Suppliers of car carpets, headliners and door trim cut their parts with a jet of pure water. Their parts are deep shells, and a flat cutting table reaches only one face of them. They need a floor-mounted six-axis waterjet cutting robot that trims edges and holes from all sides in one clamping. They buy it through cell builders, run it on two or three shifts, and expect their own fitters to service it with ordinary tools.

The cell supplies 400 V motor power, 24 V and 6 bar air. Its overhead water line follows the robot's turn about its base and ends in a 1/4 inch high-pressure connection, 9/16-18 UNF. Spray and wet fibre settle on everything. No oil may reach the trim. If air or power fails, the jet must shut and the robot must hold its position.

The maker can call on foundries, forges, moulders, sheet-metal and welding shops, turning, milling, gear cutting and grinding, heat treatment, coating, printing of metal and plastic parts, electronics assembly, and the usual drive and bearing suppliers.

| Target or limit | Value |
|---|---|
| Yearly volume | 300 |
| Reach, base axis to wrist centre | 2.05 m |
| Payload at the flange face, cutting head included | 60 kg |
| Water pressure at the head | 420 MPa |
| Speed | 150°/s main axes, 200°/s wrist axes |
| Turn about the base | full circle, no blind sector |
| Wrist travel with water connected | roll ±120°, bend ±80°, turn ±100° |
| Cut line | within ±0.5 mm |
| Mass | at most 500 kg |
| Floor area of the base | at most 800 × 600 mm |
| Tool flange | ISO 9409-1-100-6-M8 |
| Works cost, without cabinet and pump | at most €35,000 |

## Design

**What loads the arm**

The jet itself hardly loads the arm. Through a 0.30 mm orifice at 420 MPa it pushes back with about 40 N. The 60 kg payload at full stretch sizes the drives, and the water line sizes the travel.

I set the shoulder axis 175 mm ahead of the base axis, the lower arm at 900 mm, and the wrist centre 960 mm ahead of and 175 mm above the elbow. Stretched out, that is 175 + 900 + √(960² + 175²) = 2,051 mm. The flange lies another 135 mm out, 2.01 m from the shoulder, so the payload asks 600 N × 2.01 m = 1.2 kN m. The links add about 1.8 kN m by estimated masses, and the water line a little more. I design for 3.1 kN m.

**Shoulder, elbow and waist**

A parallel link would let the elbow drive sit at the shoulder. It would take 23 kg off the elbow, or 23 × 9.81 × 0.9 = 200 N m, about 7 % of the load, and cost a second arm with its bearings. I put motor and reducer at the elbow instead.

The shoulder has a 24 N m motor on a 171:1 cycloidal reducer rated at 3,136 N m and 7,840 N m peak. The motor gives 24 × 171 × 0.85 = 3.5 kN m, so the reducer is the limit, with almost nothing in hand at full stretch. Its 36 N m brake holds 6.2 kN m. The elbow needs about 1.1 kN m and gets 1,225 N m through 145:1.

At the waist, 88:24 spur gears ahead of a hollow 35:1 reducer give 128:1, with 1,520 N m rated and 4,550 N m peak. The offset motor leaves the centre free for the cables. A fixed stop pin would cost about 10° at each end of the turn. I hang the 38 mm pin on a pivot, so that it swings 22° before it bears, and the waist stops at ±182°.

The shoulder's peak torque alone puts 7,840 / 0.351 = 22 kN on one of the three M16 floor bolts. Even with the arm's inertia on top, a class 12.9 screw bears that easily.

**Iron near the floor, aluminium at the elbow**

Base, frame and lower arm are ductile iron. An aluminium arm of the same section would bend about 2.4 times as far, and its lost weight acts at only half the arm's length. The elbow housing and wrist fork are aluminium A356, because their weight acts far from the shoulder. The slim forearm tube is iron again, for stiffness and for its bearing journals.

All of these are sand castings with cored hollows and milled or turned seats. At 300 a year, die-casting tools this large would not pay. Weldments would need many hours of welding and stress relief to give the same closed shapes.

**Driving the wrist from behind**

Motors at the wrist would shorten the gear trains, but they would sit in the spray. Their 11.8 kg would also add about 110 N m at the shoulder. I put all three in the elbow housing and send the drives forward on one axis: the forearm tube for roll, a hollow shaft for bend and a 14 mm shaft inside it for turn.

- Roll: 60:1, 205 N m. The tube runs in two taper roller bearings 114.5 mm apart. The payload puts 600 × 832 / 114.5 = 4.4 kN on the front one.
- Bend: 69:1, 220 N m rated and 500 N m peak. The flange-face payload needs 600 × 0.135 = 81 N m, so a load's centre may lie about 0.2 m ahead of the flange.
- Turn: 72.6:1, 110 N m. The last 5:1 is a planetary gearbox at the flange, so the play of all gears before it is divided by five.

The spur gears are 16MnCr5, hobbed, case-hardened and ground, except the teeth on the hollow shaft, which are 42CrMo4 and induction-hardened. Bevel gears come as lapped sets, set with shims. At 300 a year I would not equip a shop to cut them.

Play matters here. For bend it is 0.02/75 at the bevel ring, twice 0.04/(27 × 5) at the spur meshes and 0.08/(56 × 10) at the motor stage: 1.0 mrad. The nozzle is 0.475 m from that axis, so it can move 0.48 mm in all.

**Water across five moving joints**

Swivels would be compact, but each is a rubbing seal at 420 MPa. I use stainless 316 tube wound into coils, with only static cone joints. The tube is 6 mm outside with a 2 mm bore. Hoop stress at the bore is 420 × (9 + 1)/(9 − 1) = 525 MPa, so it must be cold-drawn and autofrettaged. At the outside, where bending is greatest, pressure adds only 105 MPa.

I allow 300 MPa of bending. The shoulder coil has 8.5 turns of 88 mm radius, 4.7 m of tube, and takes ±120° from its relaxed middle: 193,000 × 3 × 2.09 / 4,700 = 258 MPa. Seven turns would exceed the limit. The elbow coil has 9.9 turns of 78 mm radius and reaches 265 MPa.

Open loops round forearm and wrist serve the last three axes. To keep them under 300 MPa by estimate, the controller holds roll to ±135°, bend to ±90° and turn to ±120°. With bend outside −55° to +35° it holds turn to ±60°. Clamps on both sides of each coil keep its spring moment off the cones. The two spool brackets are 10 mm aluminium plate, laser-cut and welded, and the inlet bracket is bent from 10 mm stainless 304. Neither needs special tooling.

**A head that shuts by itself**

Water lifts the open 2 mm needle with 420 × 3.14 = 1,320 N. Disc springs press it down with 1,890 N fitted and 2,100 N at full stroke, so it closes without air. At 6 bar the 72 mm piston lifts 2,330 N and opens it against the springs. Needle, seat, body and nozzle tube are hardened stainless 420. The inlet thread sits in a separate ring, which keeps that thread out of the pressure body.

**Cables, assembly and service**

The harness enters the rear plate, lies as a two-turn spiral in the base, rises through the waist's 59 mm tube, and climbs the outside of the arm in a conduit that clips hold. The spiral takes the waist's turn by bending. A spiral hose carries air to the head. Six buttons on the rear plate release the brakes one by one.

The base goes down first, then the waist with the frame, with the harness's lower end coiled in as it is lowered, then the shoulder reducer and the lower arm. Forearm, wrist and elbow housing are built on the bench and fitted as one unit. The rest of the harness, covers and oil follow, and the water line comes last, so a coil can be changed without opening a gearbox. Each axis has reamed holes for a pin or gauge at its zero.

**Check against the brief**

| Target | Verdict |
|---|---|
| Yearly volume 300 | To be tested in production; castings, gears and brackets are chosen for it |
| Reach 2.05 m | Met, 2,051 mm |
| Payload 60 kg | Wrist met. Elbow met by estimated masses, with about a tenth in hand. Shoulder at its rated torque at full stretch by estimate; if the model's masses ask more than 3,136 N m, it needs a lighter arm or a larger reducer; long holding there to be tested |
| 420 MPa | To be tested. Bought couplings are rated 450 MPa; each coil is proof-tested at 630 MPa |
| Speed | Met by the gearing: 175°/s at the slowest main axis (5,000 rpm / 171), 250°/s at the slowest wrist axis. Raising 60 kg at full stretch at 150°/s takes 3.1 kN m × 2.6 rad/s / 0.85 = 9.5 kW from the 5 kW shoulder motor, and 3.4 kW from the elbow's 2.5 kW motor, so only in short moves: their heating over a cutting cycle must be worked out, then tested |
| Full circle | Met, ±180° |
| Wrist travel | Roll and bend met. Turn met only with bend between −55° and +35°; missed beyond, at ±60°. Before release the wrist coil must get enough turns for ±100° over ±80° of bend, which costs room round the wrist and another coupling among the turns, with a bar clamped to the tube on both sides of it to keep the bending off its cones. The model still has the wrist coil without these extra turns, the coupling and the bar |
| Cut line ±0.5 mm | To be tested; bend play alone takes about half, so the other axes' play and the arm's bending must be added up and kept within the rest |
| Mass 500 kg | By estimate 450 kg; to be confirmed from the model's masses |
| Base 800 × 600 mm | Met, about 700 × 510 mm with sockets |
| Flange | Met: six M8 on a 100 mm circle, 63 mm pilot |
| Shuts and holds on failure | Holding without power met by the motor brakes: 6.2 kN m against 3.1 at the shoulder, 2.0 against 1.1 at the elbow. Without air the controller must stop the robot; the pressure switch for that isn't in the model yet. The springs shut the jet with at least 1,890 − 1,320 = 570 N over the water's lift; whether that always beats the seals' friction is to be tested |
| Spray, no oil on trim | To be tested; the seals at the forearm's root and the wrist's cheeks have dust lips, the bought reducers rely on their own seals |
| Works cost | Not costed; quotes must be summed against €35,000 before release. Sand castings, bought reducers and bevel sets, and laser-cut brackets serve it |
| All sides in one clamping | Not shown; to be tried in the model on the buyers' largest shell |
| Two or three shifts | Not shown; bearing and gear lives and the coils' fatigue must be worked out, then a coil cycled |
| Ordinary tools | Keys and spanners do for screws and water joints; the two-pin zero gauge must come with the robot |
| Cell supplies | Met: 400 V motors, 24 V brakes and valve, 6 bar air, 9/16-18 UNF inlet turning with the frame |

Two weak spots remain. The harness bends most sharply at the clip under the waist tube, so fitters should inspect it there; its life at that bend is still to be tested over the full turn. The water tube's own M6 left-hand thread and collar are not the 1/4 inch standard, so spare coils must come from us.

design.py (build123d, millimetres) builds the pieces and their assembly, and ends with product, the parts list, where each made piece names the folder of its shop programs. Its other words: bodies: what moves as one, the first standing still; joins: how the copies of a body hold; joints: a tree, each at 0 in the pose drawn; stops: copies that meet at the end of a range; loops: pins that close a linkage; couples: gears, screws, belts and cables; followers: pushed along until they touch; springs: their two ends; order: each copy with the way it comes from, and how far; show: about six seconds of the product at work; stands: false if it is held, hung or bolted down; mounted: what a wall, door or bench holds; pushed: stays until it is moved on; bends: pressed aside as the other moves; yearly: how many are made in a year; spec: the ratings, loads, sizes and flows of such a product; drives: what moves each axis; tools: tool points with their payload; harnesses: wires and cables with their ends, holds and runs, cut to length; tolerances: datums, sizes and fits that matter, by piece. Part 1 of 5:

FILE: design.py
"""Six-axis waterjet cutting robot: 60 kg payload, 2.05 m reach, 420 MPa pure water."""
import math
from collections import defaultdict, namedtuple
from functools import cache, partial

from build123d import *


# In each link X points forward, Y to the robot's left and Z up.
# ------------------------------------------------------------------ axes
SHOULDER_AHEAD, SHOULDER_HEIGHT = 175, 495
ARM_LENGTH, ELBOW_OFFSET, FOREARM_LENGTH, WRIST_LENGTH = 900, 175, 960, 135
POSE = {1: 0, 2: -18, 3: 38, 4: 0, 5: -20, 6: 5}  # from the upright lower arm and level forearm
BARE_TRAVEL = {1: (-180, 180), 2: (-90, 150), 3: (-180, 75), 4: (-400, 400), 5: (-125, 120), 6: (-400, 400)}
# The controller's limits keep the bending in the pressure coils under 300 MPa; with axis 5 outside -55 to 35, it holds axis 6 within 60 either way
TRAVEL = BARE_TRAVEL | {4: (-135, 135), 5: (-90, 90), 6: (-120, 120)}
SPEED = {1: 175, 2: 175, 3: 175, 4: 250, 5: 250, 6: 360}

# ------------------------------------------------------------------ shop standards
PITCH = {3: 0.5, 4: 0.7, 5: 0.8, 6: 1, 8: 1.25, 10: 1.5, 12: 1.75, 16: 2}
CLEARANCE = {3: 3.4, 4: 4.5, 5: 5.5, 6: 6.6, 8: 9, 10: 11, 12: 13.5, 16: 18}
COUNTERBORE = {4: 8, 5: 10, 6: 11, 8: 15, 10: 18, 12: 20, 16: 34}
CAP_HEAD = {3: (5.5, 2.5), 4: (7, 3), 5: (8.5, 4), 6: (10, 5), 8: (13, 6), 10: (16, 8), 12: (18, 10), 16: (24, 14)}  # ISO 4762: head, key
DRILL_POINT = 0.3  # of the diameter
SLIP = 0.04  # comes off a spigot or shaft
TIGHT, K5 = 0.03, 0.01  # go onto a pressed shaft, and onto a bearing's journal
SEAT_GRIP = 0.01  # comes off a bearing's seat
PILOT_PLAY = 0.16  # comes off the spigots of the large reducers' cases
SNUG, END_FLOAT = 0.02, 0.5  # comes off a keyed shaft; is left at the far bearing of a shaft
SHIM = 0.5  # chosen at assembly from 0.2 to 0.8, for preload and backlash
CORD, CORD_ROOM, GASKET_SHEET, GASKET = 2, 1.6, 1.5, 1.2  # O-rings and flat gaskets, free and squeezed
# Off each gear: the meshes near an axis are close, those ahead of a large ratio have more play. The spur gears' flanks are ground to this after hardening
BACKLASH, MOTOR_BACKLASH, WAIST_BACKLASH, BEVEL_BACKLASH = 0.02, 0.04, 0.06, 0.01
MASTER_PIN, MASTER_DEPTH = 6, 8  # at an axis's zero, a two-pin gauge enters a hole in each of its links
DOWEL_FLOAT = 0.5  # either way along a dowel's slot
EDGE_BREAK = 0.4  # cut edges that a hand meets are chamfered so much or tumbled, and deburred by hand where they follow a cast skin; they are drawn square
CUT = Mode.SUBTRACT


# ------------------------------------------------------------------ features
def on_x(x=0, y=0, z=0):
    """Faces forward; its own axes are Y and Z."""
    return Plane((x, y, z), (0, 1, 0), (1, 0, 0)).location


def on_y(x=0, y=0, z=0):
    """Faces left; its own axes are Z and X."""
    return Plane((x, y, z), (0, 0, 1), (0, 1, 0)).location


SIDE = Plane.XZ.location  # faces right; its own axes are X and Z
HERE, OVER = Location(), Rot(180, 0, 0)


def up(z):
    return Pos(0, 0, z)


def down(z):
    return Pos(0, 0, z) * OVER


def polar(radius, angle, centre=(0, 0)):
    return centre[0] + radius * math.cos(math.radians(angle)), centre[1] + radius * math.sin(math.radians(angle))


def circle(diameter, count, first=0):
    return [polar(diameter / 2, first + k * 360 / count) for k in range(count)]


def corners(u, v):
    return [(u, v), (-u, v), (-u, -v), (u, -v)]


def rect(u0, u1, v0, v1, radius=0):
    return [(u0, v0, radius), (u1, v0, radius), (u1, v1, radius), (u0, v1, radius)]


def mirrored(half):
    """An outline that is symmetric about its first axis."""
    return half + [(p[0], -p[1], *p[2:]) for p in half[::-1] if p[1]]


def rounding(a, b, c, radius):
    """Start, middle and end of the arc in the corner b."""
    u, v = (a - b).normalized(), (c - b).normalized()
    half = math.acos(max(-1, min(1, u.dot(v)))) / 2
    leg = radius / math.tan(half)
    return [b + u * leg, b + (u + v).normalized() * (radius / math.sin(half) - radius), b + v * leg]


def outline(points):
    """A closed outline through (u, v) or (u, v, corner radius)."""
    at = [Vector(*p[:2]) for p in points]
    turns = [rounding(at[k - 1], at[k], at[(k + 1) % len(at)], p[2]) if p[2:] and p[2] else [at[k]] for k, p in enumerate(points)]
    edges = []
    for this, following in zip(turns, turns[1:] + turns[:1]):
        if len(this) == 3:
            edges.append(Edge.make_three_point_arc(*this))
        if (following[0] - this[-1]).length > 1e-6:
            edges.append(Edge.make_line(this[-1], following[0]))
    return Wire(edges)


def inset(points, wall):
    """The same outline, moved inward."""
    at = [Vector(*p[:2]) for p in points]
    sense = math.copysign(1, sum(a.cross(b).Z for a, b in zip(at, at[1:] + at[:1])))
    moved = []
    for k, p in enumerate(points):
        u, v = (at[k] - at[k - 1]).normalized(), (at[(k + 1) % len(at)] - at[k]).normalized()
        q = at[k] + Vector(-u.Y - v.Y, u.X + v.X) * (sense * wall / (1 + u.dot(v)))
        radius = p[2] - wall * math.copysign(1, sense * u.cross(v).Z) if p[2:] and p[2] else None
        moved.append((q.X, q.Y, 0 if radius is None else radius if radius > 0.2 else 1.5))
    return moved


def prism(points, z0, z1, at=HERE, mode=Mode.ADD):
    extrude(at * up(z0) * Face(outline(points)), amount=z1 - z0, dir=Plane(at).z_dir, mode=mode)


def lofted(sections, at=HERE, ruled=True, mode=Mode.ADD):
    """Through (z, outline)."""
    add(Solid.make_loft([at * up(z) * outline(points) for z, points in sections], ruled), mode=mode)


def drafted(points, levels, at=HERE, mode=Mode.ADD):
    """One outline, drawn in by so much at each level (z, inset): draft and eased edges."""
    lofted([(z, inset(points, by)) for z, by in levels], at, mode=mode)


def section(profile):
    return SIDE * Face(outline([(p[0] / 2, *p[1:]) for p in profile]))


def turned(profile, at=HERE, mode=Mode.ADD):
    """Revolves (diameter, z) or (diameter, z, corner radius)."""
    revolve(at * section(profile), Axis(at), mode=mode)


def disc(diameter, z0, z1, at=HERE, mode=Mode.ADD):
    with Locations(at * up((z0 + z1) / 2)):
        Cylinder(diameter / 2, abs(z1 - z0), mode=mode)


def bore(diameter, mouth, floor, at=HERE, lead=0.3):
    """A seat with a lead-in at its mouth."""
    way = math.copysign(lead, floor - mouth)
    turned([(0, mouth), (diameter + 2 * lead, mouth), (diameter, mouth + way), (diameter, floor), (0, floor)], at, CUT)


def stepped(z0, outside, inside=(), edge=0.5):
    """A turned profile from z0: steps (diameter, up to z) or cones (diameter, up to z, end diameter), with square corners chamfered."""
    def side(steps):
        points, z = [], z0
        for d, to, *end in steps:
            points += [p for p in ((d, z), (end[0] if end else d, to)) if p not in points[-1:]]
            z = to
        return points

    at = [Vector(d / 2, z) for d, z in side(outside) + side(inside or [(0, outside[-1][1])])[::-1]]
    profile = []
    for a, b, c in zip(at[-1:] + at[:-1], at, at[1:] + at[:1]):
        u, v = (b - a).normalized(), (c - b).normalized()
        size = min(edge, round(0.4 * min((b - a).length, (c - b).length), 1))
        profile += [b - u * size, b + v * size] if b.X and size and u.cross(v).Z > 0.99 else [b]
    return [(round(2 * p.X, 3), round(p.Y, 3)) for p in profile]


def sharp_bore(profile, d):
    """The same profile without chamfers on that bore, where it ends in a sealing face."""
    ends = [k for k, p in enumerate(profile) if p[0] == d]
    return profile[:ends[0] - 1] + [(d, profile[ends[0] - 1][1]), (d, profile[ends[-1] + 1][1])] + profile[ends[-1] + 2:]


def lathe_part(profile):
    with BuildPart() as part:
        turned(profile)
    return part.part


def hexagon(flats):
    return circle(flats / math.cos(math.pi / 6), 6, 30)


# ------------------------------------------------------------------ screws, dowels and their holes
Screws = namedtuple("Screws", "d length grip seats sink standard")
Dowels = namedtuple("Dowels", "d length seats")
HOLE_TABLE = []  # every hole of the pieces built so far, as on a drawing


def screws(d, length, grip, face, spots=((0, 0),), sink=0, standard="ISO4762"):
    """Heads bear on the face; grip is what they clamp, sink the depth of their counterbore."""
    return Screws(d, length, grip, [face * Pos(*s) for s in spots], sink, standard)


def dowels(d, length, face, spots):
    """Half of each pin lies on either side of the face."""
    return Dowels(d, length, [face * Pos(*s) for s in spots])


def drilled(mouths, shape, own, **sizes):
    mouths = [own.inverse() * m for m in mouths]
    tool = Solid.revolve(section([(d, -z) for d, z in shape]), 360, Axis.Z)
    add([m * tool for m in mouths], mode=CUT)
    HOLE_TABLE.extend({"at": tuple(m.position), "along": tuple(-Plane(m).z_dir), **sizes} for m in mouths)


def plain_holes(mouths, d, depth, own=HERE):
    drilled(mouths, [(0, 0), (d, 0), (d, depth), (0, depth + DRILL_POINT * d)], own, d=d, depth=depth)


def spot_faces(seats, d, depth, own=HERE):
    drilled([s * up(depth) for s in seats], [(0, 0), (d, 0), (d, depth), (0, depth)], own, d=d, depth=depth, flat=True)


def clearance_holes(s, own=HERE):
    d, depth = CLEARANCE[s.d], s.grip + 0.5
    if s.sink:
        spot_faces(s.seats, COUNTERBORE[s.d], s.sink, own)
    if s.standard == "ISO10642":
        head = round(2.24 * s.d, 1)
        drilled(s.seats, [(0, 0), (head, 0), (d, (head - d) / 2), (d, depth), (0, depth + DRILL_POINT * d)], own, d=d, depth=depth, countersink=head)
    else:
        plain_holes(s.seats, d, depth, own)


def thread_holes(mouths, d, thread, depth, own=HERE, pitch=None):
    pitch = pitch or PITCH[d]
    core = round(d - pitch + 0.01, 1)
    drilled(mouths, [(0, 0), (d, 0), (d, thread), (core, thread), (core, depth), (0, depth + DRILL_POINT * core)], own,
            d=core, depth=depth, tap=d, tap_depth=thread, pitch=pitch)


def thread_length(s):
    return math.ceil(s.length - s.grip + 1.5 * PITCH[s.d])


def tapped_holes(s, own=HERE, through=0):
    thread = through + 2 * PITCH[s.d] if through else thread_length(s)
    thread_holes([seat * up(-s.grip) for seat in s.seats], s.d, thread, thread + 2 * PITCH[s.d], own)


def reamed_holes(mouths, d, depth, own=HERE, lead=0):
    core = round(d) - 0.25
    mouth, sunk = ([(d + 2 * lead, 0), (d, lead)], {"countersink": d + 2 * lead}) if lead else ([(d, 0)], {})
    drilled(mouths, [(0, 0), *mouth, (d, depth), (core, depth), (0, depth + DRILL_POINT * core)], own, d=core, depth=depth, ream=d, **sunk)


def master_holes(*mouths):
    reamed_holes(mouths, MASTER_PIN, MASTER_DEPTH)


def dowel_depth(pins):
    return pins.length / 2 + 1


def dowel_holes(pins, above, own=HERE, depth=0):
    reamed_holes([s * OVER if above else s for s in pins.seats], pins.d, depth or dowel_depth(pins), own)


def slot_outline(pins):
    half = (pins.d + SNUG) / 2
    return rect(-half - DOWEL_FLOAT, half + DOWEL_FLOAT, -half, half, half)


def slot_mouth(seat, locator):
    """A dowel's slot points at the spigot or dowel that locates the piece, so it only sets the angle."""
    return Plane(seat.position, locator.position - seat.position, Plane(seat).z_dir).location


def dowel_slots(pins, mouths):
    for mouth in mouths:
        prism(slot_outline(pins), -dowel_depth(pins), 0, mouth, CUT)


def thread(d, pitch, z0, z1, at=HERE, male=False):
    return {"male": male, "d": d, "pitch": pitch, "from": list((at * up(z0)).position), "to": list((at * up(z1)).position)}


def threads_for(s, own=HERE):
    return [thread(s.d, PITCH[s.d], -s.grip, -s.grip - thread_length(s), own.inverse() * seat) for seat in s.seats]


def oil_ports(seats, wall, sunk=6):
    """Spot-faced M10 x 1 ports for DIN 908 plugs."""
    spot_faces(seats, 18, sunk)
    thread_holes(seats, 10, 12, max(wall, 15), pitch=1)


def make_screw(standard, d, length):
    tip = min(0.6, 0.12 * d)
    shank = [(0, -length), (d - 2 * tip, -length), (d, tip - length)]
    across, key = CAP_HEAD[d]
    head = {"ISO4762": [(d, 0), (across, 0), (across, 0.9 * d), (0.9 * across, d), (0, d)],
            "ISO7380": [(d, 0), (1.75 * d, 0), (1.75 * d, 0.08 * d), (1.4 * d, 0.35 * d), (0.8 * d, 0.55 * d), (0, 0.55 * d)],
            "ISO10642": [(d, -0.62 * d), (2.24 * d, 0), (0, 0)]}[standard]
    top = head[-1][1]
    with BuildPart() as screw:
        turned(shank + head)
        prism(hexagon(key if standard == "ISO4762" else {4: 2.5, 5: 3, 6: 4, 8: 5}[d]), top - 0.45 * d, top, mode=CUT)
    return screw.part


def make_set_screw(d, length):
    with BuildPart() as screw:
        turned(stepped(-length, [(d, 0)], edge=d / 10))
        prism(hexagon(d / 2), -0.4 * d, 0, mode=CUT)
    return screw.part


def make_dowel(d, length):
    return lathe_part(stepped(0, [(d, length)], edge=d / 10))


def make_ring(inside, outside, width):
    """Washers and sleeves."""
    return lathe_part(stepped(0, [(outside, width)], [(inside, width)], edge=0))


def make_o_ring(inside, cord):
    with BuildPart() as ring:
        Torus((inside + cord) / 2, cord / 2)
    return ring.part


def make_oil_plug():
    with BuildPart() as plug:
        turned(stepped(-8, [(10, 0), (14, 3)]))
        prism(hexagon(5), -2, 3, mode=CUT)
    return plug.part


# ------------------------------------------------------------------ keys, bearings, seals
Key = namedtuple("Key", "width length sunk")  # DIN 6885 A, square


def key_outline(key, z):
    return rect(-key.width / 2, key.width / 2, z - key.length / 2, z + key.length / 2, key.width / 2)


def make_key(key):
    with BuildPart() as part:
        prism(key_outline(key, 0), -key.sunk, key.width - key.sunk, on_x())
    return part.part


def key_seat(key, shaft, z):
    prism(key_outline(key, z), shaft / 2 - key.sunk, shaft / 2 + 1, on_x(), CUT)


def keyway_top(key, shaft):
    return shaft / 2 + key.width - key.sunk + 0.3


def keyway(key, shaft, z0, z1):
    prism(rect(0, keyway_top(key, shaft), -key.width / 2, key.width / 2), z0, z1, mode=CUT)


def make_inner_ring(d, outside, width):
    return lathe_part(stepped(0, [(d + 0.32 * (outside - d), width)], [(d, width)], edge=0.3))


def make_outer_ring(d, outside, width):
    """With its balls or rollers, which stand back from the faces."""
    race, rollers = outside - 0.3 * (outside - d), d + 0.32 * (outside - d) + 0.06
    return lathe_part(stepped(0, [(outside, width)], [(race, 0.6), (rollers, width - 0.6), (race, width)], edge=0.3))


def face_groove(spigot, at=HERE):
    """For the O-ring round a spigot, in the face that looks along z."""
    turned(rect(spigot + 1.2, spigot + 6.8, -CORD_ROOM, 0), at, CUT)


def recess_size(d):
    return d + 2.6 * CORD


def ring_recess(d, at):
    """For an O-ring in the mouth of a bore."""
    disc(recess_size(d), -CORD_ROOM, 0, at, CUT)


def gasket(outside, inside, fixing, at):
    with BuildPart() as sheet:
        prism(outside, 0, GASKET_SHEET)
        prism(inside, 0, GASKET_SHEET, mode=CUT)
        with Locations([tuple((at.inverse() * seat).position)[:2] for seat in fixing.seats]):
            Hole(CLEARANCE[fixing.d] / 2)
    return sheet.part


def make_lip_seal(d, outside, width, dust_lip):
    """DIN 3760 A, or AS with a dust lip; the open side is up."""
    room = outside - d
    shape = [(0.9, 0), (1, 0.1), (1, 0.9), (0.9, 1), (0.75, 1), (0.75, 0.3), (0.35, 0.3), (0.35, 0.9), (0.2, 0.9), (0, 0.7), (0, 0.55), (0.15, 0.3)]
    shape += [(0, 0.08), (0, 0), (0.2, 0.12), (0.3, 0)] if dust_lip else [(0.15, 0)]
    return lathe_part([(d + a * room, b * width) for a, b in shape])


# ------------------------------------------------------------------ gear teeth
Gear = namedtuple("Gear", "module teeth shift backlash", defaults=[0, BACKLASH])
PRESSURE_ANGLE = math.radians(20)


def tip(gear):
    return gear.module * (gear.teeth + 2 + 2 * gear.shift)


def centres(a, b):
    return a.module * (a.teeth + b.teeth) / 2


def meshed(a, turn, b, toward):
    """How far gear b is turned to mesh with a, from which it lies in that direction."""
    return toward + 180 - (180 - (toward - turn) * a.teeth) / b.teeth


def gap_flank(gear, backlash):
    """(radius, angle from the gap's middle) from the root to just past the tip."""
    m, pitch = gear.module, gear.module * gear.teeth / 2
    base, root, top = pitch * math.cos(PRESSURE_ANGLE), pitch + m * (gear.shift - 1.25), pitch + m * (gear.shift + 1.05)
    involute = lambda r: math.tan(a := math.acos(min(1, base / r))) - a
    half = (m * (math.pi / 2 - 2 * gear.shift * math.tan(PRESSURE_ANGLE)) + backlash) / (2 * pitch)
    start = max(base, root + 0.2 * m)
    return [(r, half + involute(r) - involute(pitch)) for r in (root, start, 0.55 * start + 0.45 * top, top)]


def gap_outline(flank, module, point):
    left, right = [point(r, a) for r, a in flank], [point(r, -a) for r, a in flank]
    beyond = point(flank[-1][0] + module / 2, 0)
    return Wire([Edge.make_line(right[0], left[0]), Edge.make_line(*left[:2]), Edge.make_three_point_arc(*left[1:]), Edge.make_line(left[3], beyond),
                 Edge.make_line(beyond, right[3]), Edge.make_three_point_arc(*right[:0:-1]), Edge.make_line(right[1], right[0])])


def spur_teeth(gear, z0, z1):
    gap = gap_outline(gap_flank(gear, gear.backlash), gear.module, lambda r, a: Vector(r * math.cos(a), r * math.sin(a), z0))
    tool = Solid.extrude(Face(gap), (0, 0, z1 - z0))
    add([Rot(0, 0, k * 360 / gear.teeth) * tool for k in range(gear.teeth)], mode=CUT)


def bevel_cone(gear, mate, height, share=1):
    """(diameter, z from the apex) of a point so many modules above the pitch cone, at that share of the cone's length."""
    angle, rise = math.atan2(gear.teeth, mate.teeth), gear.module * (height + gear.shift)
    return share * (gear.module * gear.teeth + 2 * rise * math.cos(angle)), share * (gear.module * mate.teeth / 2 - rise * math.sin(angle))


def bevel_teeth(gear, mate, toe):
    angle = math.atan2(gear.teeth, mate.teeth)
    spur = Gear(gear.module, gear.teeth / math.cos(angle), gear.shift)
    line, length = Vector(math.sin(angle), 0, math.cos(angle)), gear.module * math.hypot(gear.teeth, mate.teeth) / 2

    def point(share, r, a):
        p = Vector(*polar(r * math.cos(angle), math.degrees(a) / math.cos(angle)), gear.module * mate.teeth / 2 - (r - spur.module * spur.teeth / 2) * math.sin(angle))
        return p * (share * length / p.dot(line))

    tool = Solid.make_loft([gap_outline(gap_flank(spur, BEVEL_BACKLASH), gear.module, partial(point, s)) for s in (toe - 0.03, 1.02)], True)
    add([Rot(0, 0, k * 360 / gear.teeth) * tool for k in range(gear.teeth)], mode=CUT)


# ------------------------------------------------------------------ servo motors, each with brake and resolver
Motor = namedtuple("Motor", "side length flange pilot circle screw shaft reach key end_screw kg rating")
MOTOR_1 = Motor(150, 270, 14, 130, 165, 10, 28, 50, Key(8, 32, 5), 8, 17, "3.5 kW, 14 N m, 42 N m peak, 4500 rpm, 8 A, 24 V brake 20 N m")
MOTOR_2 = Motor(166, 255, 16, 130, 196, 12, 32, 58, Key(10, 40, 7), 8, 22, "5 kW, 24 N m, 66 N m peak, 5000 rpm, 11 A, 24 V brake 36 N m")
MOTOR_3 = Motor(115, 198, 12, 95, 130, 8, 22, 45, Key(6, 28, 3.5), 6, 9, "2.5 kW, 10 N m, 28 N m peak, 4500 rpm, 6 A, 24 V brake 14 N m")
WRIST_MOTOR = Motor(90, 170, 10, 70, 100, 6, 16, 30, Key(5, 18, 3), 5, 4.2, "1.2 kW, 3.8 N m, 11 N m peak, 4500 rpm, 3 A, 24 V brake 5.5 N m")
# Through 72.6 to 1 this brake gives 174 N m: over 1.5 times the flange's rated 110, and under the 210 that its gearbox bears.
MOTOR_6 = WRIST_MOTOR._replace(length=150, kg=3.4, rating="0.9 kW, 1.9 N m, 5.7 N m peak, 4500 rpm, 2 A, 24 V brake 2.4 N m")
MOTOR_SOCKET = 20  # how far the sockets stand out


def motor_screws(motor, at, length, spacer=0):
    return screws(motor.screw, length, motor.flange + spacer, at * down(-motor.flange), circle(motor.circle, 4, 45))


def motor_sockets(motor):
    """The mouths of the power and the resolver socket."""
    if motor in (WRIST_MOTOR, MOTOR_6):
        return [down(-motor.length - 10) * Pos(0, y) for y in (-14, 14)]
    z = -motor.length + 60 if motor is MOTOR_3 else -motor.length + 65 if motor is MOTOR_1 else -75
    return [on_x(motor.side / 2 + (10 if motor is MOTOR_3 else MOTOR_SOCKET), y, z) for y in (-18, 18)]


def rotor_profile(motor, gap):
    """Resolver rotor, brake disc, rear journal, magnet drum and front journal."""
    side, length, journal = motor.side, motor.length, motor.shaft + 3 + gap / 16
    return [(side / 4 + gap, -0.88 * length + gap), (12 + gap, -0.8 * length - gap), (0.55 * side + gap, -0.77 * length + gap),
            (journal, -0.64 * length - gap), (0.45 * side + gap, -0.16 * length + gap), (journal, 3)]


def make_motor_case(motor):
    half, notch = motor.side / 2, motor.circle / 2 * math.sqrt(0.5) - motor.screw
    quarter = [(half, notch - 4, 2), (notch, notch, motor.screw), (notch - 4, half, 2)]
    body = [(u * c - v * s, u * s + v * c, r) for c, s in ((1, 0), (0, 1), (-1, 0), (0, -1)) for u, v, r in quarter]
    seam = -0.83 * motor.length
    with BuildPart() as case:
        prism(rect(-half, half, -half, half, motor.screw + 2), -motor.flange, 0)
        drafted(body, [(-motor.length, 2), (2 - motor.length, 0), (seam - 1, 0), (seam, 1), (seam + 1, 0), (-motor.flange, 0)])
        turned(stepped(-1, [(motor.pilot - SLIP, 3)]))
        face_groove(motor.pilot)
        for k in (1, 2, 3):  # sunk side panels with two cooling grooves, and the end cover's screws
            face = Rot(0, 0, 90 * k) * on_x(half)
            drafted(rect(-0.5 * half, 0.5 * half, seam + 6, -motor.flange - 12, 4), [(-2, 2), (0, 0)], face, CUT)
            for u in (-0.4 * half, 0.4 * half):
                prism(rect(u - 2, u + 2, seam + 12, -motor.flange - 18), -5, 0, face, CUT)
                disc(8, -3, 0, face * Pos(1.25 * u, seam - 10), CUT)
        clearance_holes(motor_screws(motor, HERE, 0))
        for mouth, d in zip(motor_sockets(motor), (26, 20)):
            disc(d, -MOTOR_SOCKET - 1, 0, mouth)
        turned(stepped(-0.95 * motor.length - 1, rotor_profile(motor, 1), edge=0), mode=CUT)
    return case.part


def make_motor_rotor(motor):
    with BuildPart() as rotor:
        turned(stepped(-0.95 * motor.length, rotor_profile(motor, 0) + [(motor.shaft, motor.reach)]))
        prism(key_outline(motor.key, 6 + motor.key.length / 2), 0, motor.shaft / 2 + motor.key.width - motor.key.sunk, on_x())
        thread_holes([up(motor.reach)], motor.end_screw, 3 * motor.end_screw, 3.5 * motor.end_screw)
    return rotor.part


def key_slot(motor):
    """Cut through a pinion's hub, open toward the motor."""
    half = motor.key.width / 2
    return [(-half, 0), (half, 0), (half, motor.key.length + 7, half), (-half, motor.key.length + 7, half)]


def make_sun_gear(motor, gear, length):
    """The input gear that comes with a cycloidal reducer."""
    root = gear.module * (gear.teeth - 2.5) - 0.5
    with BuildPart() as sun:
        turned(stepped(5, [(motor.shaft + 14, motor.reach + 8), (root, length - 18), (tip(gear), length)], [(motor.shaft, motor.reach), (CLEARANCE[motor.end_screw], length)]))
        keyway(motor.key, motor.shaft, 5, motor.reach)
        spur_teeth(gear, length - 18, length)
    return sun.part


# ------------------------------------------------------------------ hose clip
HOSE, TRUNK, BRANCH, VALVE_LEAD = 31, 25, 16, 10  # the conduit, the whole bundle, and two branches of it
CLIP_BAND, CLIP_WIDTH, CLIP_REACH = 2, 20, 27


def make_hose_clip(d):
    """Stands on z = 0; the hose runs along y."""
    with BuildPart() as clip:
        disc(d + 2 * CLIP_BAND - 0.2, -CLIP_WIDTH / 2, CLIP_WIDTH / 2, on_y(z=d / 2 + CLIP_BAND))
        prism([(0, -CLIP_WIDTH / 2), (CLIP_REACH + 9, -CLIP_WIDTH / 2, 6), (CLIP_REACH + 9, CLIP_WIDTH / 2, 6), (0, CLIP_WIDTH / 2)], 0, 2 * CLIP_BAND)
        disc(d, -CLIP_WIDTH, CLIP_WIDTH, on_y(z=d / 2 + CLIP_BAND), CUT)
        disc(CLEARANCE[6], 0, 5, Pos(CLIP_REACH, 0), CUT)
    return clip.part


def clip_screw(at, sheet=0):
    """Into a tapped hole, or through a sheet into a lock nut."""
    return screws(6, 12 + sheet, 2 * CLIP_BAND + sheet, at * up(2 * CLIP_BAND), [(CLIP_REACH, 0)])


# ================================================================== base
DRUM, DRUM_BOTTOM, DRUM_TOP, DRUM_BORE, BASE_FLOOR = 420, 10, 122, 356, 19
FOOT_ANGLES, FOOT_REACH, FOOT_WIDTH, FOOT_HEIGHT, GUSSET_SPAN = (0, 120, 240), 264, 118, 28, 100
FOOT = rect(150, FOOT_REACH, -FOOT_WIDTH / 2, FOOT_WIDTH / 2, 14)
BOX_BACK, BOX_TOP, BOX_WALL = -400, 160, 8
BOX_PLAN = mirrored([(-142, 166, 8), (BOX_BACK - 4, 112, 12)])
LID_PLAN = mirrored([(-220, 45, 120), (-186, 120, 120), (-142, 169, 6), (-408, 115, 12)])
BOX_MOUTH = mirrored([(-238, 50, 60), (-204, 132, 14), (-382, 94, 14)])
WINDOW = rect(-78, 78, 40, 134, 10)
BOARD_X, BOARD_HOLES = -305, corners(36, 66)
BOARD_POSTS = [(BOARD_X + u, v) for u, v in BOARD_HOLES]
BOARD_POST_TOP = 26
# The drum's floor is a drained sump below that of the connector box; the harness's spiral glides on a disc in it
SUMP, SUMP_BOTTOM, SUMP_FLOOR, GLIDE_THICKNESS, GLIDE_OPENING = DRUM_BORE - 6, 3, 11, 5, 30
GLIDE_AT = up(SUMP_FLOOR)
GLIDE_SCREWS = screws(8, 12, GLIDE_THICKNESS, GLIDE_AT * up(GLIDE_THICKNESS), corners(90, 90), standard="ISO10642")
BASE_DRAINS, DRAIN_PLUG = [GLIDE_AT, Pos(BOARD_X, 0, BASE_FLOOR)], (8, 8)
FLOOR_HOLES = [seat * up(-GLIDE_THICKNESS) for seat in GLIDE_SCREWS.seats] + BASE_DRAINS  # they also clamp it for milling
BASE_CLIP = Pos(-224, 38, 38) * Rot(0, 0, 130)
FLOOR_BOLTS = screws(16, 60, FOOT_HEIGHT - 1, up(FOOT_HEIGHT - 1), [polar(234, a) for a in FOOT_ANGLES], sink=3)
GUIDE_SLEEVE, GUIDE_SEATS = (CLEARANCE[16], 25, 20), [seat * down(-FLOOR_BOLTS.grip) for seat in FLOOR_BOLTS.seats[1:]]  # locate the rear feet on the floor plate
EARTH_BLOCK_AT, EARTH_WAYS, EARTH_PITCH, EARTH_HEIGHT = Pos(-284, 92, BOARD_POST_TOP), 8, 7, 24
EARTH_SCREWS = screws(5, 12, 3, EARTH_BLOCK_AT * up(3), [(-38, 0), (38, 0)])
EARTH_POSTS = [tuple(seat.position)[:2] for seat in EARTH_SCREWS.seats]
LID_AT = up(GASKET)
LID_SCREWS = screws(6, 16, 6 + GASKET, LID_AT * up(BOX_TOP + 6), mirrored([(-231, 0), (-186, 146), (-290, 125), (-390, 96)]), sink=45)
PLATE_THICKNESS = 4
PLATE_SEAT = Plane((BOX_BACK, 0, 0), (0, -1, 0), (-1, 0, 0)).location  # its own y is up
PLATE_AT = PLATE_SEAT * up(GASKET)
PLATE_SCREWS = screws(5, 12, PLATE_THICKNESS + GASKET, PLATE_AT * up(PLATE_THICKNESS), [(u, v) for u in (-86, 0, 86) for v in (31, 143)])

RING_TOP, RING_FLANGE, RING_RIBS = 162, 14, 16
REDUCER_1_BODY, REDUCER_1_BOTTOM, REDUCER_1_TOP, REDUCER_1_FLANGE = 262, 78, 174, 22
RING_SCREWS = screws(12, 30, RING_FLANGE - 1, up(DRUM_TOP + RING_FLANGE - 1), [p for k, p in enumerate(circle(384, RING_RIBS)) if k % (RING_RIBS // 2)], sink=4)
DRAIN_AT, DRAIN_PIPE = Pos(0, 1 - REDUCER_1_BODY / 2, REDUCER_1_BOTTOM + 9) * SIDE, (14, 90)  # drains the waist's oil from outside
STOP_LUG = [(DRUM_TOP + 8, 30), (RING_TOP - 2, 12.7), (190, 12)]  # height and half width of the lug that the stop pin meets
CASE_1_SCREWS = screws(12, 40, REDUCER_1_FLANGE, down(DRUM_TOP - REDUCER_1_FLANGE), circle(300, RING_RIBS // 2, 180 / RING_RIBS))


@cache
def base_skin(stock=0):
    with BuildPart() as skin:
        drafted(BOX_PLAN, [(DRUM_BOTTOM, 0), (BOX_TOP + stock, 2.6)])
        turned([(0, DRUM_TOP - 4), (DRUM + 4, DRUM_TOP - 4), (DRUM + 10, BOX_TOP + 3), (0, BOX_TOP + 3)], mode=CUT)
        turned([(0, DRUM_BOTTOM), (DRUM, DRUM_BOTTOM), (DRUM - 3, 100), (DRUM - 7, 106), (DRUM - 8, DRUM_TOP + stock), (0, DRUM_TOP + stock)])
        turned([(0, SUMP_BOTTOM), (SUMP + 10, SUMP_BOTTOM), (SUMP + 24, DRUM_BOTTOM), (0, DRUM_BOTTOM)])
        for angle in FOOT_ANGLES:
            at = Rot(0, 0, angle)
            drafted(FOOT, [(-stock, 0.5), (DRUM_BOTTOM, 0), (FOOT_HEIGHT - 2, 0.6), (FOOT_HEIGHT, 2)], at)
            for y in (-GUSSET_SPAN / 2, GUSSET_SPAN / 2):
                lofted([(FOOT_HEIGHT - 4, rect(170, FOOT_REACH - 14, y - 6.5, y + 6.5, 4)), (60, rect(170, 226, y - 5.8, y + 5.8, 4)),
                        (DRUM_TOP, rect(170, 206, y - 4.6, y + 4.6, 4))], at)
    return skin.part


@cache
def base_room():
    with BuildPart() as room:
        drafted(inset(BOX_PLAN, BOX_WALL), [(BASE_FLOOR, 4), (BASE_FLOOR + 4, 0), (BOX_TOP - 30, 2), (BOX_TOP - 20, 12)])
        disc(DRUM + 24, 0, BOX_TOP, mode=CUT)
        prism(rect(-420, BOX_BACK + 14, -130, 130), 0, BOX_TOP, mode=CUT)
        prism(BOX_MOUTH, BOX_TOP - 30, BOX_TOP + 4)
        prism(WINDOW, -30, 8, PLATE_SEAT)
        prism(rect(-260, -150, -30, 104), BASE_FLOOR, 84)  # way for the harness
        turned([(0, SUMP_FLOOR), (SUMP, SUMP_FLOOR), (SUMP + 1, SUMP_FLOOR + GLIDE_THICKNESS), (SUMP + 24, BASE_FLOOR), (0, BASE_FLOOR)])
        turned([(0, BASE_FLOOR), (DRUM - 24, BASE_FLOOR, 8), (DRUM - 26, 84, 6), (DRUM_BORE - 6, 96), (DRUM_BORE - 6, DRUM_TOP + 4), (0, DRUM_TOP + 4)])
        for post in BOARD_POSTS + EARTH_POSTS:
            turned([(0, 0), (22, 0), (16, BOARD_POST_TOP + 2), (0, BOARD_POST_TOP + 2)], Pos(*post), CUT)
        drafted(rect(-6, 37, -9, 9, 6), [(-22, -1.5), (0, 0)], BASE_CLIP, CUT)
    return room.part


def make_base():
    with BuildPart() as base:
        add(base_skin())
        add(base_room(), mode=CUT)
        prism(rect(-130, 130, 0, BOX_TOP), 0, 10, PLATE_SEAT, CUT)
        bore(DRUM_BORE, DRUM_TOP, 88)
        spot_faces([Pos(*post, BOARD_POST_TOP) for post in BOARD_POSTS + EARTH_POSTS], 20, 3)
        thread_holes([Pos(*post, BOARD_POST_TOP) for post in BOARD_POSTS], 3, 8, 10)
        clearance_holes(FLOOR_BOLTS)
        for seat in GUIDE_SEATS:
            bore(GUIDE_SLEEVE[1], 0, -GUIDE_SLEEVE[2] / 2, seat)
        thread_holes(FLOOR_HOLES, GLIDE_SCREWS.d, BASE_FLOOR - DRUM_BOTTOM + 3, BASE_FLOOR - DRUM_BOTTOM + 5)
        plain_holes([DRAIN_AT * up(DRAIN_PIPE[1] - 10)], DRAIN_PIPE[0] + 1, 36)
        master_holes(on_y(0, DRUM / 2 - 1, 88))
        for pattern in (RING_SCREWS, LID_SCREWS, PLATE_SCREWS, EARTH_SCREWS, clip_screw(BASE_CLIP)):
            tapped_holes(pattern)
    return base.part


def make_glide_disc():
    with BuildPart() as glide:
        disc(SUMP - 4, 0, GLIDE_THICKNESS)
        disc(GLIDE_OPENING, 0, GLIDE_THICKNESS, mode=CUT)  # over the drain
        clearance_holes(GLIDE_SCREWS, GLIDE_AT)
    return glide.part


def make_drain_plug():
    d, length = DRAIN_PLUG
    with BuildPart() as plug:
        turned(stepped(-length, [(d, 0)], edge=d / 10))
        prism(hexagon(d / 2), -length, 0, mode=CUT)
    return plug.part


LID_WALL, LID_SLOPE = 5, 8
LID_ROOF = Pos(BOX_BACK, 0, BOX_TOP + 14) * Rot(0, -LID_SLOPE, 0)


def lid_room():
    with BuildPart() as room:
        drafted(inset(BOX_MOUTH, 6), [(BOX_TOP - 4, 0), (BOX_TOP + 50, 3)])
        prism(rect(-50, 300, -200, 200), -LID_WALL, 80, LID_ROOF, CUT)
        fillet(room.faces().filter_by(Plane(LID_ROOF))[0].edges(), 3)
    return room.part


def lid_skin(stock=0):
    with BuildPart() as lid:
        drafted(LID_PLAN, [(BOX_TOP - stock, -stock / 18), (BOX_TOP + 54, 3)])
        prism(rect(-50, 300, -200, 200), 0, 80, LID_ROOF, CUT)
        fillet(lid.faces().filter_by(Plane(LID_ROOF))[0].edges(), 2.5)
    return lid.part


def make_base_lid():
    with BuildPart() as lid:
        add(lid_skin())
        add(lid_room(), mode=CUT)
        clearance_holes(LID_SCREWS, LID_AT)
    return lid.part


def make_lid_gasket():
    return gasket(mirrored([(-221, 45, 120), (-187, 120, 120), (-146, 162, 6), (BOX_BACK, 110, 6)]), BOX_MOUTH, LID_SCREWS, HERE)


def make_plate_gasket():
    return gasket(PLATE_OUTLINE, WINDOW, PLATE_SCREWS, PLATE_SEAT)


RING_SPIGOT = 5
RING_INSIDE = [(REDUCER_1_BODY, RING_TOP - 3), (REDUCER_1_BODY, DRUM_TOP + 1), (REDUCER_1_BODY + 2, DRUM_TOP), (344, DRUM_TOP), (344, DRUM_TOP - RING_SPIGOT + 1), (346, DRUM_TOP - RING_SPIGOT)]
RING_OUTSIDE = [(DRUM_BORE - 2, DRUM_TOP - RING_SPIGOT), (DRUM_BORE - 0.1, DRUM_TOP - RING_SPIGOT + 1), (DRUM_BORE - 0.1, DRUM_TOP), (DRUM - 8, DRUM_TOP)]
WAIST_RING_BACK = [(DRUM - 9, DRUM_TOP + RING_FLANGE, 3), (356, DRUM_TOP + RING_FLANGE, 6), (288, RING_TOP, 4), (REDUCER_1_BODY + 5, RING_TOP), (REDUCER_1_BODY + 3, RING_TOP - 3)]


def waist_ribs():
    for k in range(RING_RIBS):
        outer = 156 if k in (0, RING_RIBS - 1) else 146  # the front pair carries on the gussets of the foot
        lofted([(r, [(-14, DRUM_TOP + 8), (14, DRUM_TOP + 8), (11, top, 3), (-11, top, 3)]) for r, top in ((138, RING_TOP - 1), (198, outer), (204, DRUM_TOP + RING_FLANGE - 2))],
               Rot(0, 0, (k + 0.5) * 360 / RING_RIBS) * on_x())
    lofted([(z, rect(-203 + k, -160 - k, -half, half, 4)) for k, (z, half) in enumerate(STOP_LUG)])


def make_waist_ring():
    with BuildPart() as ring:
        turned(RING_INSIDE + RING_OUTSIDE + WAIST_RING_BACK)
        waist_ribs()
        clearance_holes(RING_SCREWS)
        tapped_holes(CASE_1_SCREWS)
    return ring.part


# The rear plate with sockets, brake buttons and boards
BUTTON_HEIGHT = 119
BUTTONS = [(22 * (k - 2.5), BUTTON_HEIGHT) for k in range(6)]
POWER_SOCKET, SIGNAL_SOCKET, AIR_INLET, EARTH_STUD = (-24, 68), (52, 76), (47, 51), (70, 55)
PLATE_OUTLINE = rect(-96, 96, 22, 152, 8)
POWER_FLANGE, POWER_FIXING, POWER_OPENING = (113, 43), (103, 32), (82, 35)  # bulkhead housing of size 16B, EN 175301-801
POWER_CUTOUT = [(POWER_SOCKET[0] + u / 2, POWER_SOCKET[1] + v / 2, 3) for u, v in corners(*POWER_OPENING)]
PLATE_HOLES = [(*b, 12.2) for b in BUTTONS] + [(*SIGNAL_SOCKET, 20.2), (*AIR_INLET, 14.2), (*EARTH_STUD, CLEARANCE[6])]
SOCKET_SCREWS = screws(4, 8, 4, PLATE_AT * Pos(*POWER_SOCKET, PLATE_THICKNESS + 4), [(u / 2, v / 2) for u, v in corners(*POWER_FIXING)])
GUARD_AT, GUARD_THICKNESS, GUARD_WELL = PLATE_AT * up(PLATE_THICKNESS), 8, 18  # the buttons lie 3 deep in its wells, where only a fingertip reaches
GUARD_SCREWS = screws(5, 12, GUARD_THICKNESS, GUARD_AT * up(GUARD_THICKNESS), [(u, BUTTON_HEIGHT) for u in (-72, 72)])
BOARD_THICKNESS, STANDOFF = 1.6, 8
MEASURING_BOARD, BRAKE_BOARD = (84, 144), (140, 40)
CELL_HOLDER, CELL_PEGS = (-31, 30), [(-6, -23.2), (6, 23.2)]
BUTTON_DEPTH, BRAKE_BOARD_HEIGHT, LOCK_WASHER = 18, 112, (6.4, 11, 0.7)
BRAKE_BOARD_AT = PLATE_AT * Pos(0, BRAKE_BOARD_HEIGHT, -BUTTON_DEPTH) * Rot(0, 180, 0)
MEASURING_BOARD_AT = Pos(BOARD_X, 0, BOARD_POST_TOP + STANDOFF) * Rot(0, 0, 180)
BOARD_SCREWS = screws(3, 6, BOARD_THICKNESS, up(BOARD_POST_TOP + STANDOFF + BOARD_THICKNESS), BOARD_POSTS)


def make_connector_plate():
    with BuildPart() as plate:
        prism(PLATE_OUTLINE, 0, PLATE_THICKNESS)
        prism(POWER_CUTOUT, 0, PLATE_THICKNESS, mode=CUT)
        for u, v, d in PLATE_HOLES:
            disc(d, 0, PLATE_THICKNESS, Pos(u, v), CUT)
        clearance_holes(PLATE_SCREWS, PLATE_AT)
        for pattern in (SOCKET_SCREWS, GUARD_SCREWS):
            tapped_holes(pattern, PLATE_AT, through=PLATE_THICKNESS)
    return plate.part


def make_button_guard():
    with BuildPart() as guard:
        prism(rect(-80, 80, BUTTON_HEIGHT - 15, BUTTON_HEIGHT + 15, 6), 0, GUARD_THICKNESS)
        with Locations(BUTTONS):
            Hole(GUARD_WELL / 2)
        clearance_holes(GUARD_SCREWS, GUARD_AT)
    return guard.part


def make_earth_block():
    half = EARTH_WAYS * EARTH_PITCH / 2 + 1
    with BuildPart() as block:
        prism(rect(-45, 45, -7, 7, 3), 0, EARTH_SCREWS.grip)
        prism(rect(-half, half, -7, 7), 0, EARTH_HEIGHT)
        with Locations(up(EARTH_HEIGHT)), GridLocations(EARTH_PITCH, 0, EARTH_WAYS, 1):
            Hole(2.5, 12)
        clearance_holes(EARTH_SCREWS, EARTH_BLOCK_AT)
    return block.part


def make_drain_pipe():
    d, length = DRAIN_PIPE
    with BuildPart() as pipe:
        turned(stepped(-7, [(10, 0), (d, length)]))
        prism(hexagon(17), length - 9, length)
        turned(stepped(-7, [(6, length - 10), (10, length)], edge=0), mode=CUT)
    return pipe.part


def make_power_socket():
    with BuildPart() as socket:
        prism([(u / 2, v / 2, 4) for u, v in corners(*POWER_FLANGE)], 0, 4)
        prism(rect(-39, 39, -17, 17, 3), -12, 0)
        prism(rect(-46.5, 46.5, -21.5, 21.5, 4), 4, 28)
        prism(rect(-42, 42, -18, 18, 2), 12, 28, mode=CUT)
        with Locations(up(12)), GridLocations(8, 6.5, 8, 4):
            Cylinder(1.25, 10, align=(Align.CENTER, Align.CENTER, Align.MIN))
        clearance_holes(SOCKET_SCREWS, PLATE_AT * Pos(*POWER_SOCKET, PLATE_THICKNESS))
    return socket.part


def make_signal_socket():
    return lathe_part(stepped(-14, [(20, 0), (27, 3), (23, 20)], [(0, 8), (19, 20)]))


def make_air_bulkhead():
    return lathe_part(stepped(-18, [(14, 0), (19, 5), (13, 12)], [(6, -6), (4, 0), (6, 12)]))


def make_brake_button():
    return lathe_part(stepped(-BUTTON_DEPTH - PLATE_THICKNESS, [(10, -12), (12, 0), (16, 2), (9, 5)]))


def make_nut(d, flats, height):
    with BuildPart() as nut:
        prism(hexagon(flats), 0, height)
        disc(d, 0, height, mode=CUT)
    return nut.part


def make_standoff():
    with BuildPart() as post:
        prism(hexagon(5.5), 0, STANDOFF)
        disc(3, -6, 0)
        disc(3, 2, STANDOFF, mode=CUT)
    return post.part


def make_measuring_board():
    with BuildPart() as board:
        Box(*MEASURING_BOARD, BOARD_THICKNESS, align=(Align.CENTER, Align.CENTER, Align.MIN))
        with Locations(BOARD_HOLES):
            Hole(1.6)
        with Locations(CELL_HOLDER), Locations(CELL_PEGS):
            Hole(1.3)
    return board.part


def make_brake_board():
    with BuildPart() as board:
        Box(*BRAKE_BOARD, BOARD_THICKNESS, align=(Align.CENTER, Align.CENTER, Align.MIN))
    return board.part


# ================================================================== axis 1 and the frame
WAIST_WHEEL, WAIST_PINION, REDUCER_1_RATIO = Gear(2, 88, 0, WAIST_BACKLASH), Gear(2, 24, 0, WAIST_BACKLASH), 35
WAIST_TEETH, WAIST_PINION_TEETH = (185, 207), (71, 96)
NECK, WHEEL_ROOM, WHEEL_ROOM_TOP, CHANNEL_FLOOR, MOTOR_PAD, ADAPTER_THICKNESS = 256, 190, 218, 230, 262, 18
SLEEVE, SLEEVE_BORE, SLEEVE_TOP, CABLE_TUBE_D = 96, 74, 188, 70
RING_LEAD, RING_LEAD_ANGLE = 3, 30  # eases the cable tube's O-rings into their bores
RING_LEAD_D = CABLE_TUBE_D + 2 * RING_LEAD * math.tan(math.radians(RING_LEAD_ANGLE))
MOTOR_1_X = -centres(WAIST_WHEEL, WAIST_PINION)
ADAPTER_AT = Pos(MOTOR_1_X, 0, MOTOR_PAD)
MOTOR_1_AT = ADAPTER_AT * down(ADAPTER_THICKNESS) * Rot(0, 0, 90)
PAD_HALF = 78
MOTOR_1_SCREWS = motor_screws(MOTOR_1, MOTOR_1_AT, 50, ADAPTER_THICKNESS)
ADAPTER_DOWELS, DOWEL_WALL = dowels(8, 20, ADAPTER_AT, [(-66, -40), (-66, 40)]), 32
DOWEL_MOUTHS = [seat * down(-DOWEL_WALL) for seat in ADAPTER_DOWELS.seats]  # reamed through from below, in one set-up with the frame's pilot
CARRIER_1_SCREWS = screws(12, 100, 82, down(REDUCER_1_TOP - 82), [polar(109, a) for a in range(-135, 136, 30)], sink=14)
WHEEL_1_SCREWS = screws(6, 30, WAIST_TEETH[1] - SLEEVE_TOP, up(WAIST_TEETH[1]), circle(85, 6))
TUBE_FLANGE, TUBE_CIRCLE, TRUNK_EXIT = 6, 88, 130  # a clip under one of the tube's screws takes the harness round with the frame
_clip_angle = math.degrees(math.asin(2 * CLIP_REACH / TUBE_CIRCLE))
TUBE_FOOT = Rot(0, 0, TRUNK_EXIT) * down(REDUCER_1_BOTTOM - TUBE_FLANGE)
TUBE_CLIP = TUBE_FOOT * Pos(polar(TUBE_CIRCLE / 2, _clip_angle)[0], 0) * Rot(0, 0, 90)
TUBE_SCREWS = screws(6, 16, TUBE_FLANGE, TUBE_FOOT, circle(TUBE_CIRCLE, 4, _clip_angle))
TUBE_CLIP_SCREW = clip_screw(TUBE_CLIP, TUBE_FLANGE)._replace(length=20)

PINION_1_SCREW = screws(8, 55, 37, MOTOR_1_AT * up(MOTOR_1.reach + 37))

SHOULDER = on_y(SHOULDER_AHEAD, 0, SHOULDER_HEIGHT)
SHOULDER_D, SHOULDER_FACE, SHOULDER_BACK = 374, 38, -70
REDUCER_2_PILOT, REDUCER_2_BACK, REDUCER_2_FLANGE, REDUCER_2_FACE, REDUCER_2_RATIO = 278, -20, 18, 96, 171
MOTOR_2_AT = SHOULDER * up(SHOULDER_BACK) * Rot(0, 0, -90)
MOTOR_2_SCREWS = motor_screws(MOTOR_2, MOTOR_2_AT, 35)
CASE_2_SCREWS = screws(12, 40, REDUCER_2_FLANGE, SHOULDER * up(SHOULDER_FACE + REDUCER_2_FLANGE), [p for k in range(4) for p in circle(306, 4, 27 + 18 * k)])
SUN_2, SUN_2_LENGTH = Gear(2, 14), 150
SUN_2_SCREW = screws(8, 110, SUN_2_LENGTH - MOTOR_2.reach, MOTOR_2_AT * up(SUN_2_LENGTH))
# The waist ring's lug swings the hanging pin aside until it lies against the wall of its pocket: the waist stops at 182 degrees either way.
STOP_PIN_AT, STOP_PIN_D, STOP_SWING = Pos(184, 0, 290), 38, 22
STOP_PIN = stepped(-125, [(STOP_PIN_D, 18)], edge=1)
PIVOT, PIVOT_AT, PIVOT_DEPTH = (16, 100), STOP_PIN_AT * on_x(-36), 130
STOP_BOSS_HALF, STOP_POCKET_HALF = 48, 26
FRAME_CLIP, MOTOR_CLIP = Pos(0, 108, 246), Pos(0, -108, CHANNEL_FLOOR)
INLET_FOOT_X = -132
INLET_SCREWS = screws(8, 25, 10, on_y(INLET_FOOT_X, PAD_HALF + 10, 246), [(0, -12), (0, 12)])
PLUG_SUNK = 12  # so deep that the whole seat lies in the cone of the shoulder housing
FRAME_PLUGS = [SHOULDER * Pos(*polar(130, a), SHOULDER_BACK + PLUG_SUNK) * OVER for a in (70, 215)] + [Pos(0, 1 - NECK / 2, 204) * SIDE]
FRAME_VENT = Pos(-14, -62, CHANNEL_FLOOR)  # lets the air out as the waist is filled
CALIBRATION_SPOT = (30, 195)  # a pin through here enters the upright arm
CALIBRATION_HOLE = on_y(SHOULDER_AHEAD + CALIBRATION_SPOT[0], 34, SHOULDER_HEIGHT + CALIBRATION_SPOT[1])
NECK_BOSS = on_y(0, NECK / 2 + 8, 198)


@cache
def frame_skin():
    web = [(40, 254), (262, 254, 30), (290, 335, 60), (332, 402), (40, 420)]
    with BuildPart() as skin:
        turned([(0, REDUCER_1_TOP), (NECK, REDUCER_1_TOP), (NECK, 292, 10), (180, 324, 20), (0, 346)])
        prism(rect(-200, 0, -150, 150), MOTOR_PAD, 400, mode=CUT)
        drafted([(-190, MOTOR_PAD + 4), (-190, 230, 6), (-120, 204), (-36, 204), (-36, MOTOR_PAD + 4)], [(-PAD_HALF, 2), (0, 0), (PAD_HALF, 2)], SIDE)
        prism(rect(-200, 0, -150, 150), MOTOR_PAD, 400, mode=CUT)
        disc(84, REDUCER_1_TOP, 230, Pos(MOTOR_1_X, 0))
        turned([(0, SHOULDER_BACK), (236, SHOULDER_BACK), (SHOULDER_D - 2, -39, 10), (SHOULDER_D, 0), (SHOULDER_D - 2, SHOULDER_FACE - 3), (SHOULDER_D - 8, SHOULDER_FACE), (0, SHOULDER_FACE)], SHOULDER)
        drafted(web, [(-35, 4), (-31, 1), (0, 0), (34, 1), (40, 7)], SIDE)
        drafted([(165, 670), (180, 702, 5), (218, 702, 5), (238, 660)], [(-34, 3), (-31, 1), (0, 0), (31, 1), (34, 3)], SIDE)  # calibration lug
        drafted([(60, 262), (190, 258, 4), (190, 322, 4), (60, 312)], [(-92, 4), (-89, 2), (0, 0)], SIDE)  # stop for the arm's damper
        drafted([(170, 322), (170, 308), (226, 314, 100), (276, 338, 3), (270, 350, 3), (222, 328, 100)], [(-60, 2), (0, 0)], SIDE)  # drip lip
        drafted([(4, 480.4), (-32, 460.1, 3), (-28, 428, 6), (24, 404)], [(-92, 3), (-90, 1.9), (0, 0), (24, 1)], SIDE)  # stop for the arm's rear damper
        drafted(rect(150, 218, 254, 318, 6), [(-STOP_BOSS_HALF, 3), (2 - STOP_BOSS_HALF, 1.4), (0, 0.2), (STOP_BOSS_HALF - 2, 1.4), (STOP_BOSS_HALF, 3)], SIDE)
        drafted(rect(-14, 14, -8, 8, 5), [(-12, -1), (0, 0)], NECK_BOSS)
    return skin.part


@cache
def frame_room():
    """The oil room of the waist gears, and the open channel for the harness."""
    with BuildPart() as room:
        prism([(-32, CHANNEL_FLOOR, 8), (44, CHANNEL_FLOOR, 8), (44, 345, 10), (30, 360), (-32, 360)], -140, 140, SIDE)
        prism([(60, 220), (88, FRAME_CLIP.position.Z), (150, FRAME_CLIP.position.Z), (150, 220)], -40, 50, on_x(), CUT)
        turned([(0, 165), (WHEEL_ROOM - 5, 165), (WHEEL_ROOM - 5, 181), (WHEEL_ROOM + 2, 184), (WHEEL_ROOM + 2, WHEEL_ROOM_TOP, 5), (CABLE_TUBE_D - 6, WHEEL_ROOM_TOP), (CABLE_TUBE_D - 6, 240), (0, 240)])
        turned([(0, 182), (62, 182, 3), (62, MOTOR_PAD + 8), (0, MOTOR_PAD + 8)], Pos(MOTOR_1_X, 0))
        prism(mirrored([(30, 80), (76, 80, 20), (110, 30, 20)]), CHANNEL_FLOOR + 4, 296)  # the neck and the web are hollow
        prism([(60, 268), (138, 268, 10), (138, 330, 10), (110, 338, 20), (60, 366, 8)], -22, 26, SIDE)
    return room.part


def stop_pocket(depth=40):
    """Its slanted walls are the pin's two stops."""
    slope, waist = math.tan(math.radians(STOP_SWING)), STOP_PIN_D / 2 / math.cos(math.radians(STOP_SWING))
    half = [(-depth, waist + depth * slope), ((waist - STOP_POCKET_HALF) / slope, STOP_POCKET_HALF), (28, STOP_POCKET_HALF, 5)]
    with BuildPart() as pocket:
        prism(mirrored(half), -STOP_PIN_D / 2 - 1, STOP_PIN_D / 2 + 1, STOP_PIN_AT * on_x() * Rot(0, 0, 90))
    return pocket.part


SHOULDER_ROOM = [(0, SHOULDER_BACK - 4), (MOTOR_2.pilot - 6, SHOULDER_BACK - 4), (MOTOR_2.pilot - 6, -38, 4), (REDUCER_2_PILOT + 4, -38, 12), (REDUCER_2_PILOT + 4, 2), (REDUCER_2_PILOT - 6, 8),
                 (REDUCER_2_PILOT - 6, SHOULDER_FACE + 4), (0, SHOULDER_FACE + 4)]


def make_frame():
    with BuildPart() as frame:
        add(frame_skin())
        add([frame_room(), stop_pocket()], mode=CUT)
        turned(SHOULDER_ROOM, SHOULDER, CUT)
        bore(WHEEL_ROOM, REDUCER_1_TOP, 185)
        turned(stepped(WHEEL_ROOM_TOP, [(RING_LEAD_D, WHEEL_ROOM_TOP + RING_LEAD, CABLE_TUBE_D), (CABLE_TUBE_D, CHANNEL_FLOOR + 9)], edge=0), mode=CUT)
        bore(REDUCER_2_PILOT, SHOULDER_FACE, 0, SHOULDER)
        bore(MOTOR_2.pilot, SHOULDER_BACK, -36, SHOULDER)
        reamed_holes([PIVOT_AT * up(PIVOT_DEPTH)], PIVOT[0], PIVOT_DEPTH + 1)
        for pattern in (CARRIER_1_SCREWS, MOTOR_1_SCREWS, CASE_2_SCREWS, MOTOR_2_SCREWS, clip_screw(FRAME_CLIP), clip_screw(MOTOR_CLIP), INLET_SCREWS):
            tapped_holes(pattern)
        spot_faces(DOWEL_MOUTHS, 12, 8)
        reamed_holes(DOWEL_MOUTHS, ADAPTER_DOWELS.d, DOWEL_WALL + 1)
        oil_ports(FRAME_PLUGS[:2], 29, PLUG_SUNK)
        oil_ports(FRAME_PLUGS[2:], 34)
        thread_holes([FRAME_VENT], 10, CHANNEL_FLOOR - WHEEL_ROOM_TOP + 3, CHANNEL_FLOOR - WHEEL_ROOM_TOP + 5, pitch=1)
        reamed_holes([CALIBRATION_HOLE], 8, 70)
        master_holes(NECK_BOSS)
    return frame.part


ADAPTER_OUTLINE = rect(-MOTOR_1.side / 2, MOTOR_1.side / 2, -MOTOR_1.side / 2, MOTOR_1.side / 2, 12)
ADAPTER_BORE, ADAPTER_RECESS, ADAPTER_SEAL = 62, 4, 66
ADAPTER_SLOT = ADAPTER_AT.inverse() * slot_mouth(*ADAPTER_DOWELS.seats[::-1]) * OVER  # takes the second dowel


def make_motor_adapter():
    """Carries motor 1's pilot, which no cutter reaches on the frame"""
    with BuildPart() as adapter:
        prism(ADAPTER_OUTLINE, 0, ADAPTER_THICKNESS)
        bore(MOTOR_1.pilot, ADAPTER_THICKNESS, ADAPTER_THICKNESS - ADAPTER_RECESS)
        disc(ADAPTER_BORE, 0, ADAPTER_THICKNESS, mode=CUT)
        ring_recess(ADAPTER_SEAL, OVER)
        plain_holes([s * up(-MOTOR_1.flange) for s in MOTOR_1_SCREWS.seats], CLEARANCE[10], ADAPTER_THICKNESS + 0.5, ADAPTER_AT)
        reamed_holes([ADAPTER_DOWELS.seats[0] * up(ADAPTER_THICKNESS)], ADAPTER_DOWELS.d, ADAPTER_THICKNESS + 1, ADAPTER_AT)
        dowel_slots(ADAPTER_DOWELS, [ADAPTER_SLOT])
    return adapter.part


def make_reducer_1_case():
    with BuildPart() as case:
        turned(stepped(REDUCER_1_BOTTOM, [(REDUCER_1_BODY, DRUM_TOP - REDUCER_1_FLANGE), (330, DRUM_TOP), (REDUCER_1_BODY - PILOT_PLAY, 164)], [(244, 110), (252, 134), (244, 164)], edge=1))
        clearance_holes(CASE_1_SCREWS)
        turned(stepped(-12, [(10, 0), (15, 2)], edge=0), DRAIN_AT, CUT)
    return case.part


def make_reducer_1_carrier():
    with BuildPart() as carrier:
        turned(stepped(REDUCER_1_BOTTOM, [(243.9, 110.05), (251.9, 133.95), (243.9, 165), (NECK - 2, REDUCER_1_TOP), (WHEEL_ROOM - SLIP, REDUCER_1_TOP + 5)],
                       [(RING_LEAD_D, REDUCER_1_BOTTOM + RING_LEAD, CABLE_TUBE_D), (CABLE_TUBE_D, 139.9), (SLEEVE + 8.1, 156.1), (SLEEVE + 0.06, REDUCER_1_TOP + 5)], edge=1))
        face_groove(WHEEL_ROOM, up(REDUCER_1_TOP))
        clearance_holes(CARRIER_1_SCREWS)
        tapped_holes(TUBE_SCREWS)
    return carrier.part


def make_reducer_1_input():
    with BuildPart() as sleeve:
        turned(stepped(140, [(SLEEVE + 8, 156), (SLEEVE - SLIP, SLEEVE_TOP)], [(SLEEVE_BORE, SLEEVE_TOP)]))
        tapped_holes(WHEEL_1_SCREWS)
    return sleeve.part


WAIST_WHEEL_BLANK = stepped(WAIST_TEETH[0], [(tip(WAIST_WHEEL), WAIST_TEETH[1])], [(SLEEVE, SLEEVE_TOP), (SLEEVE_BORE, WAIST_TEETH[1])])
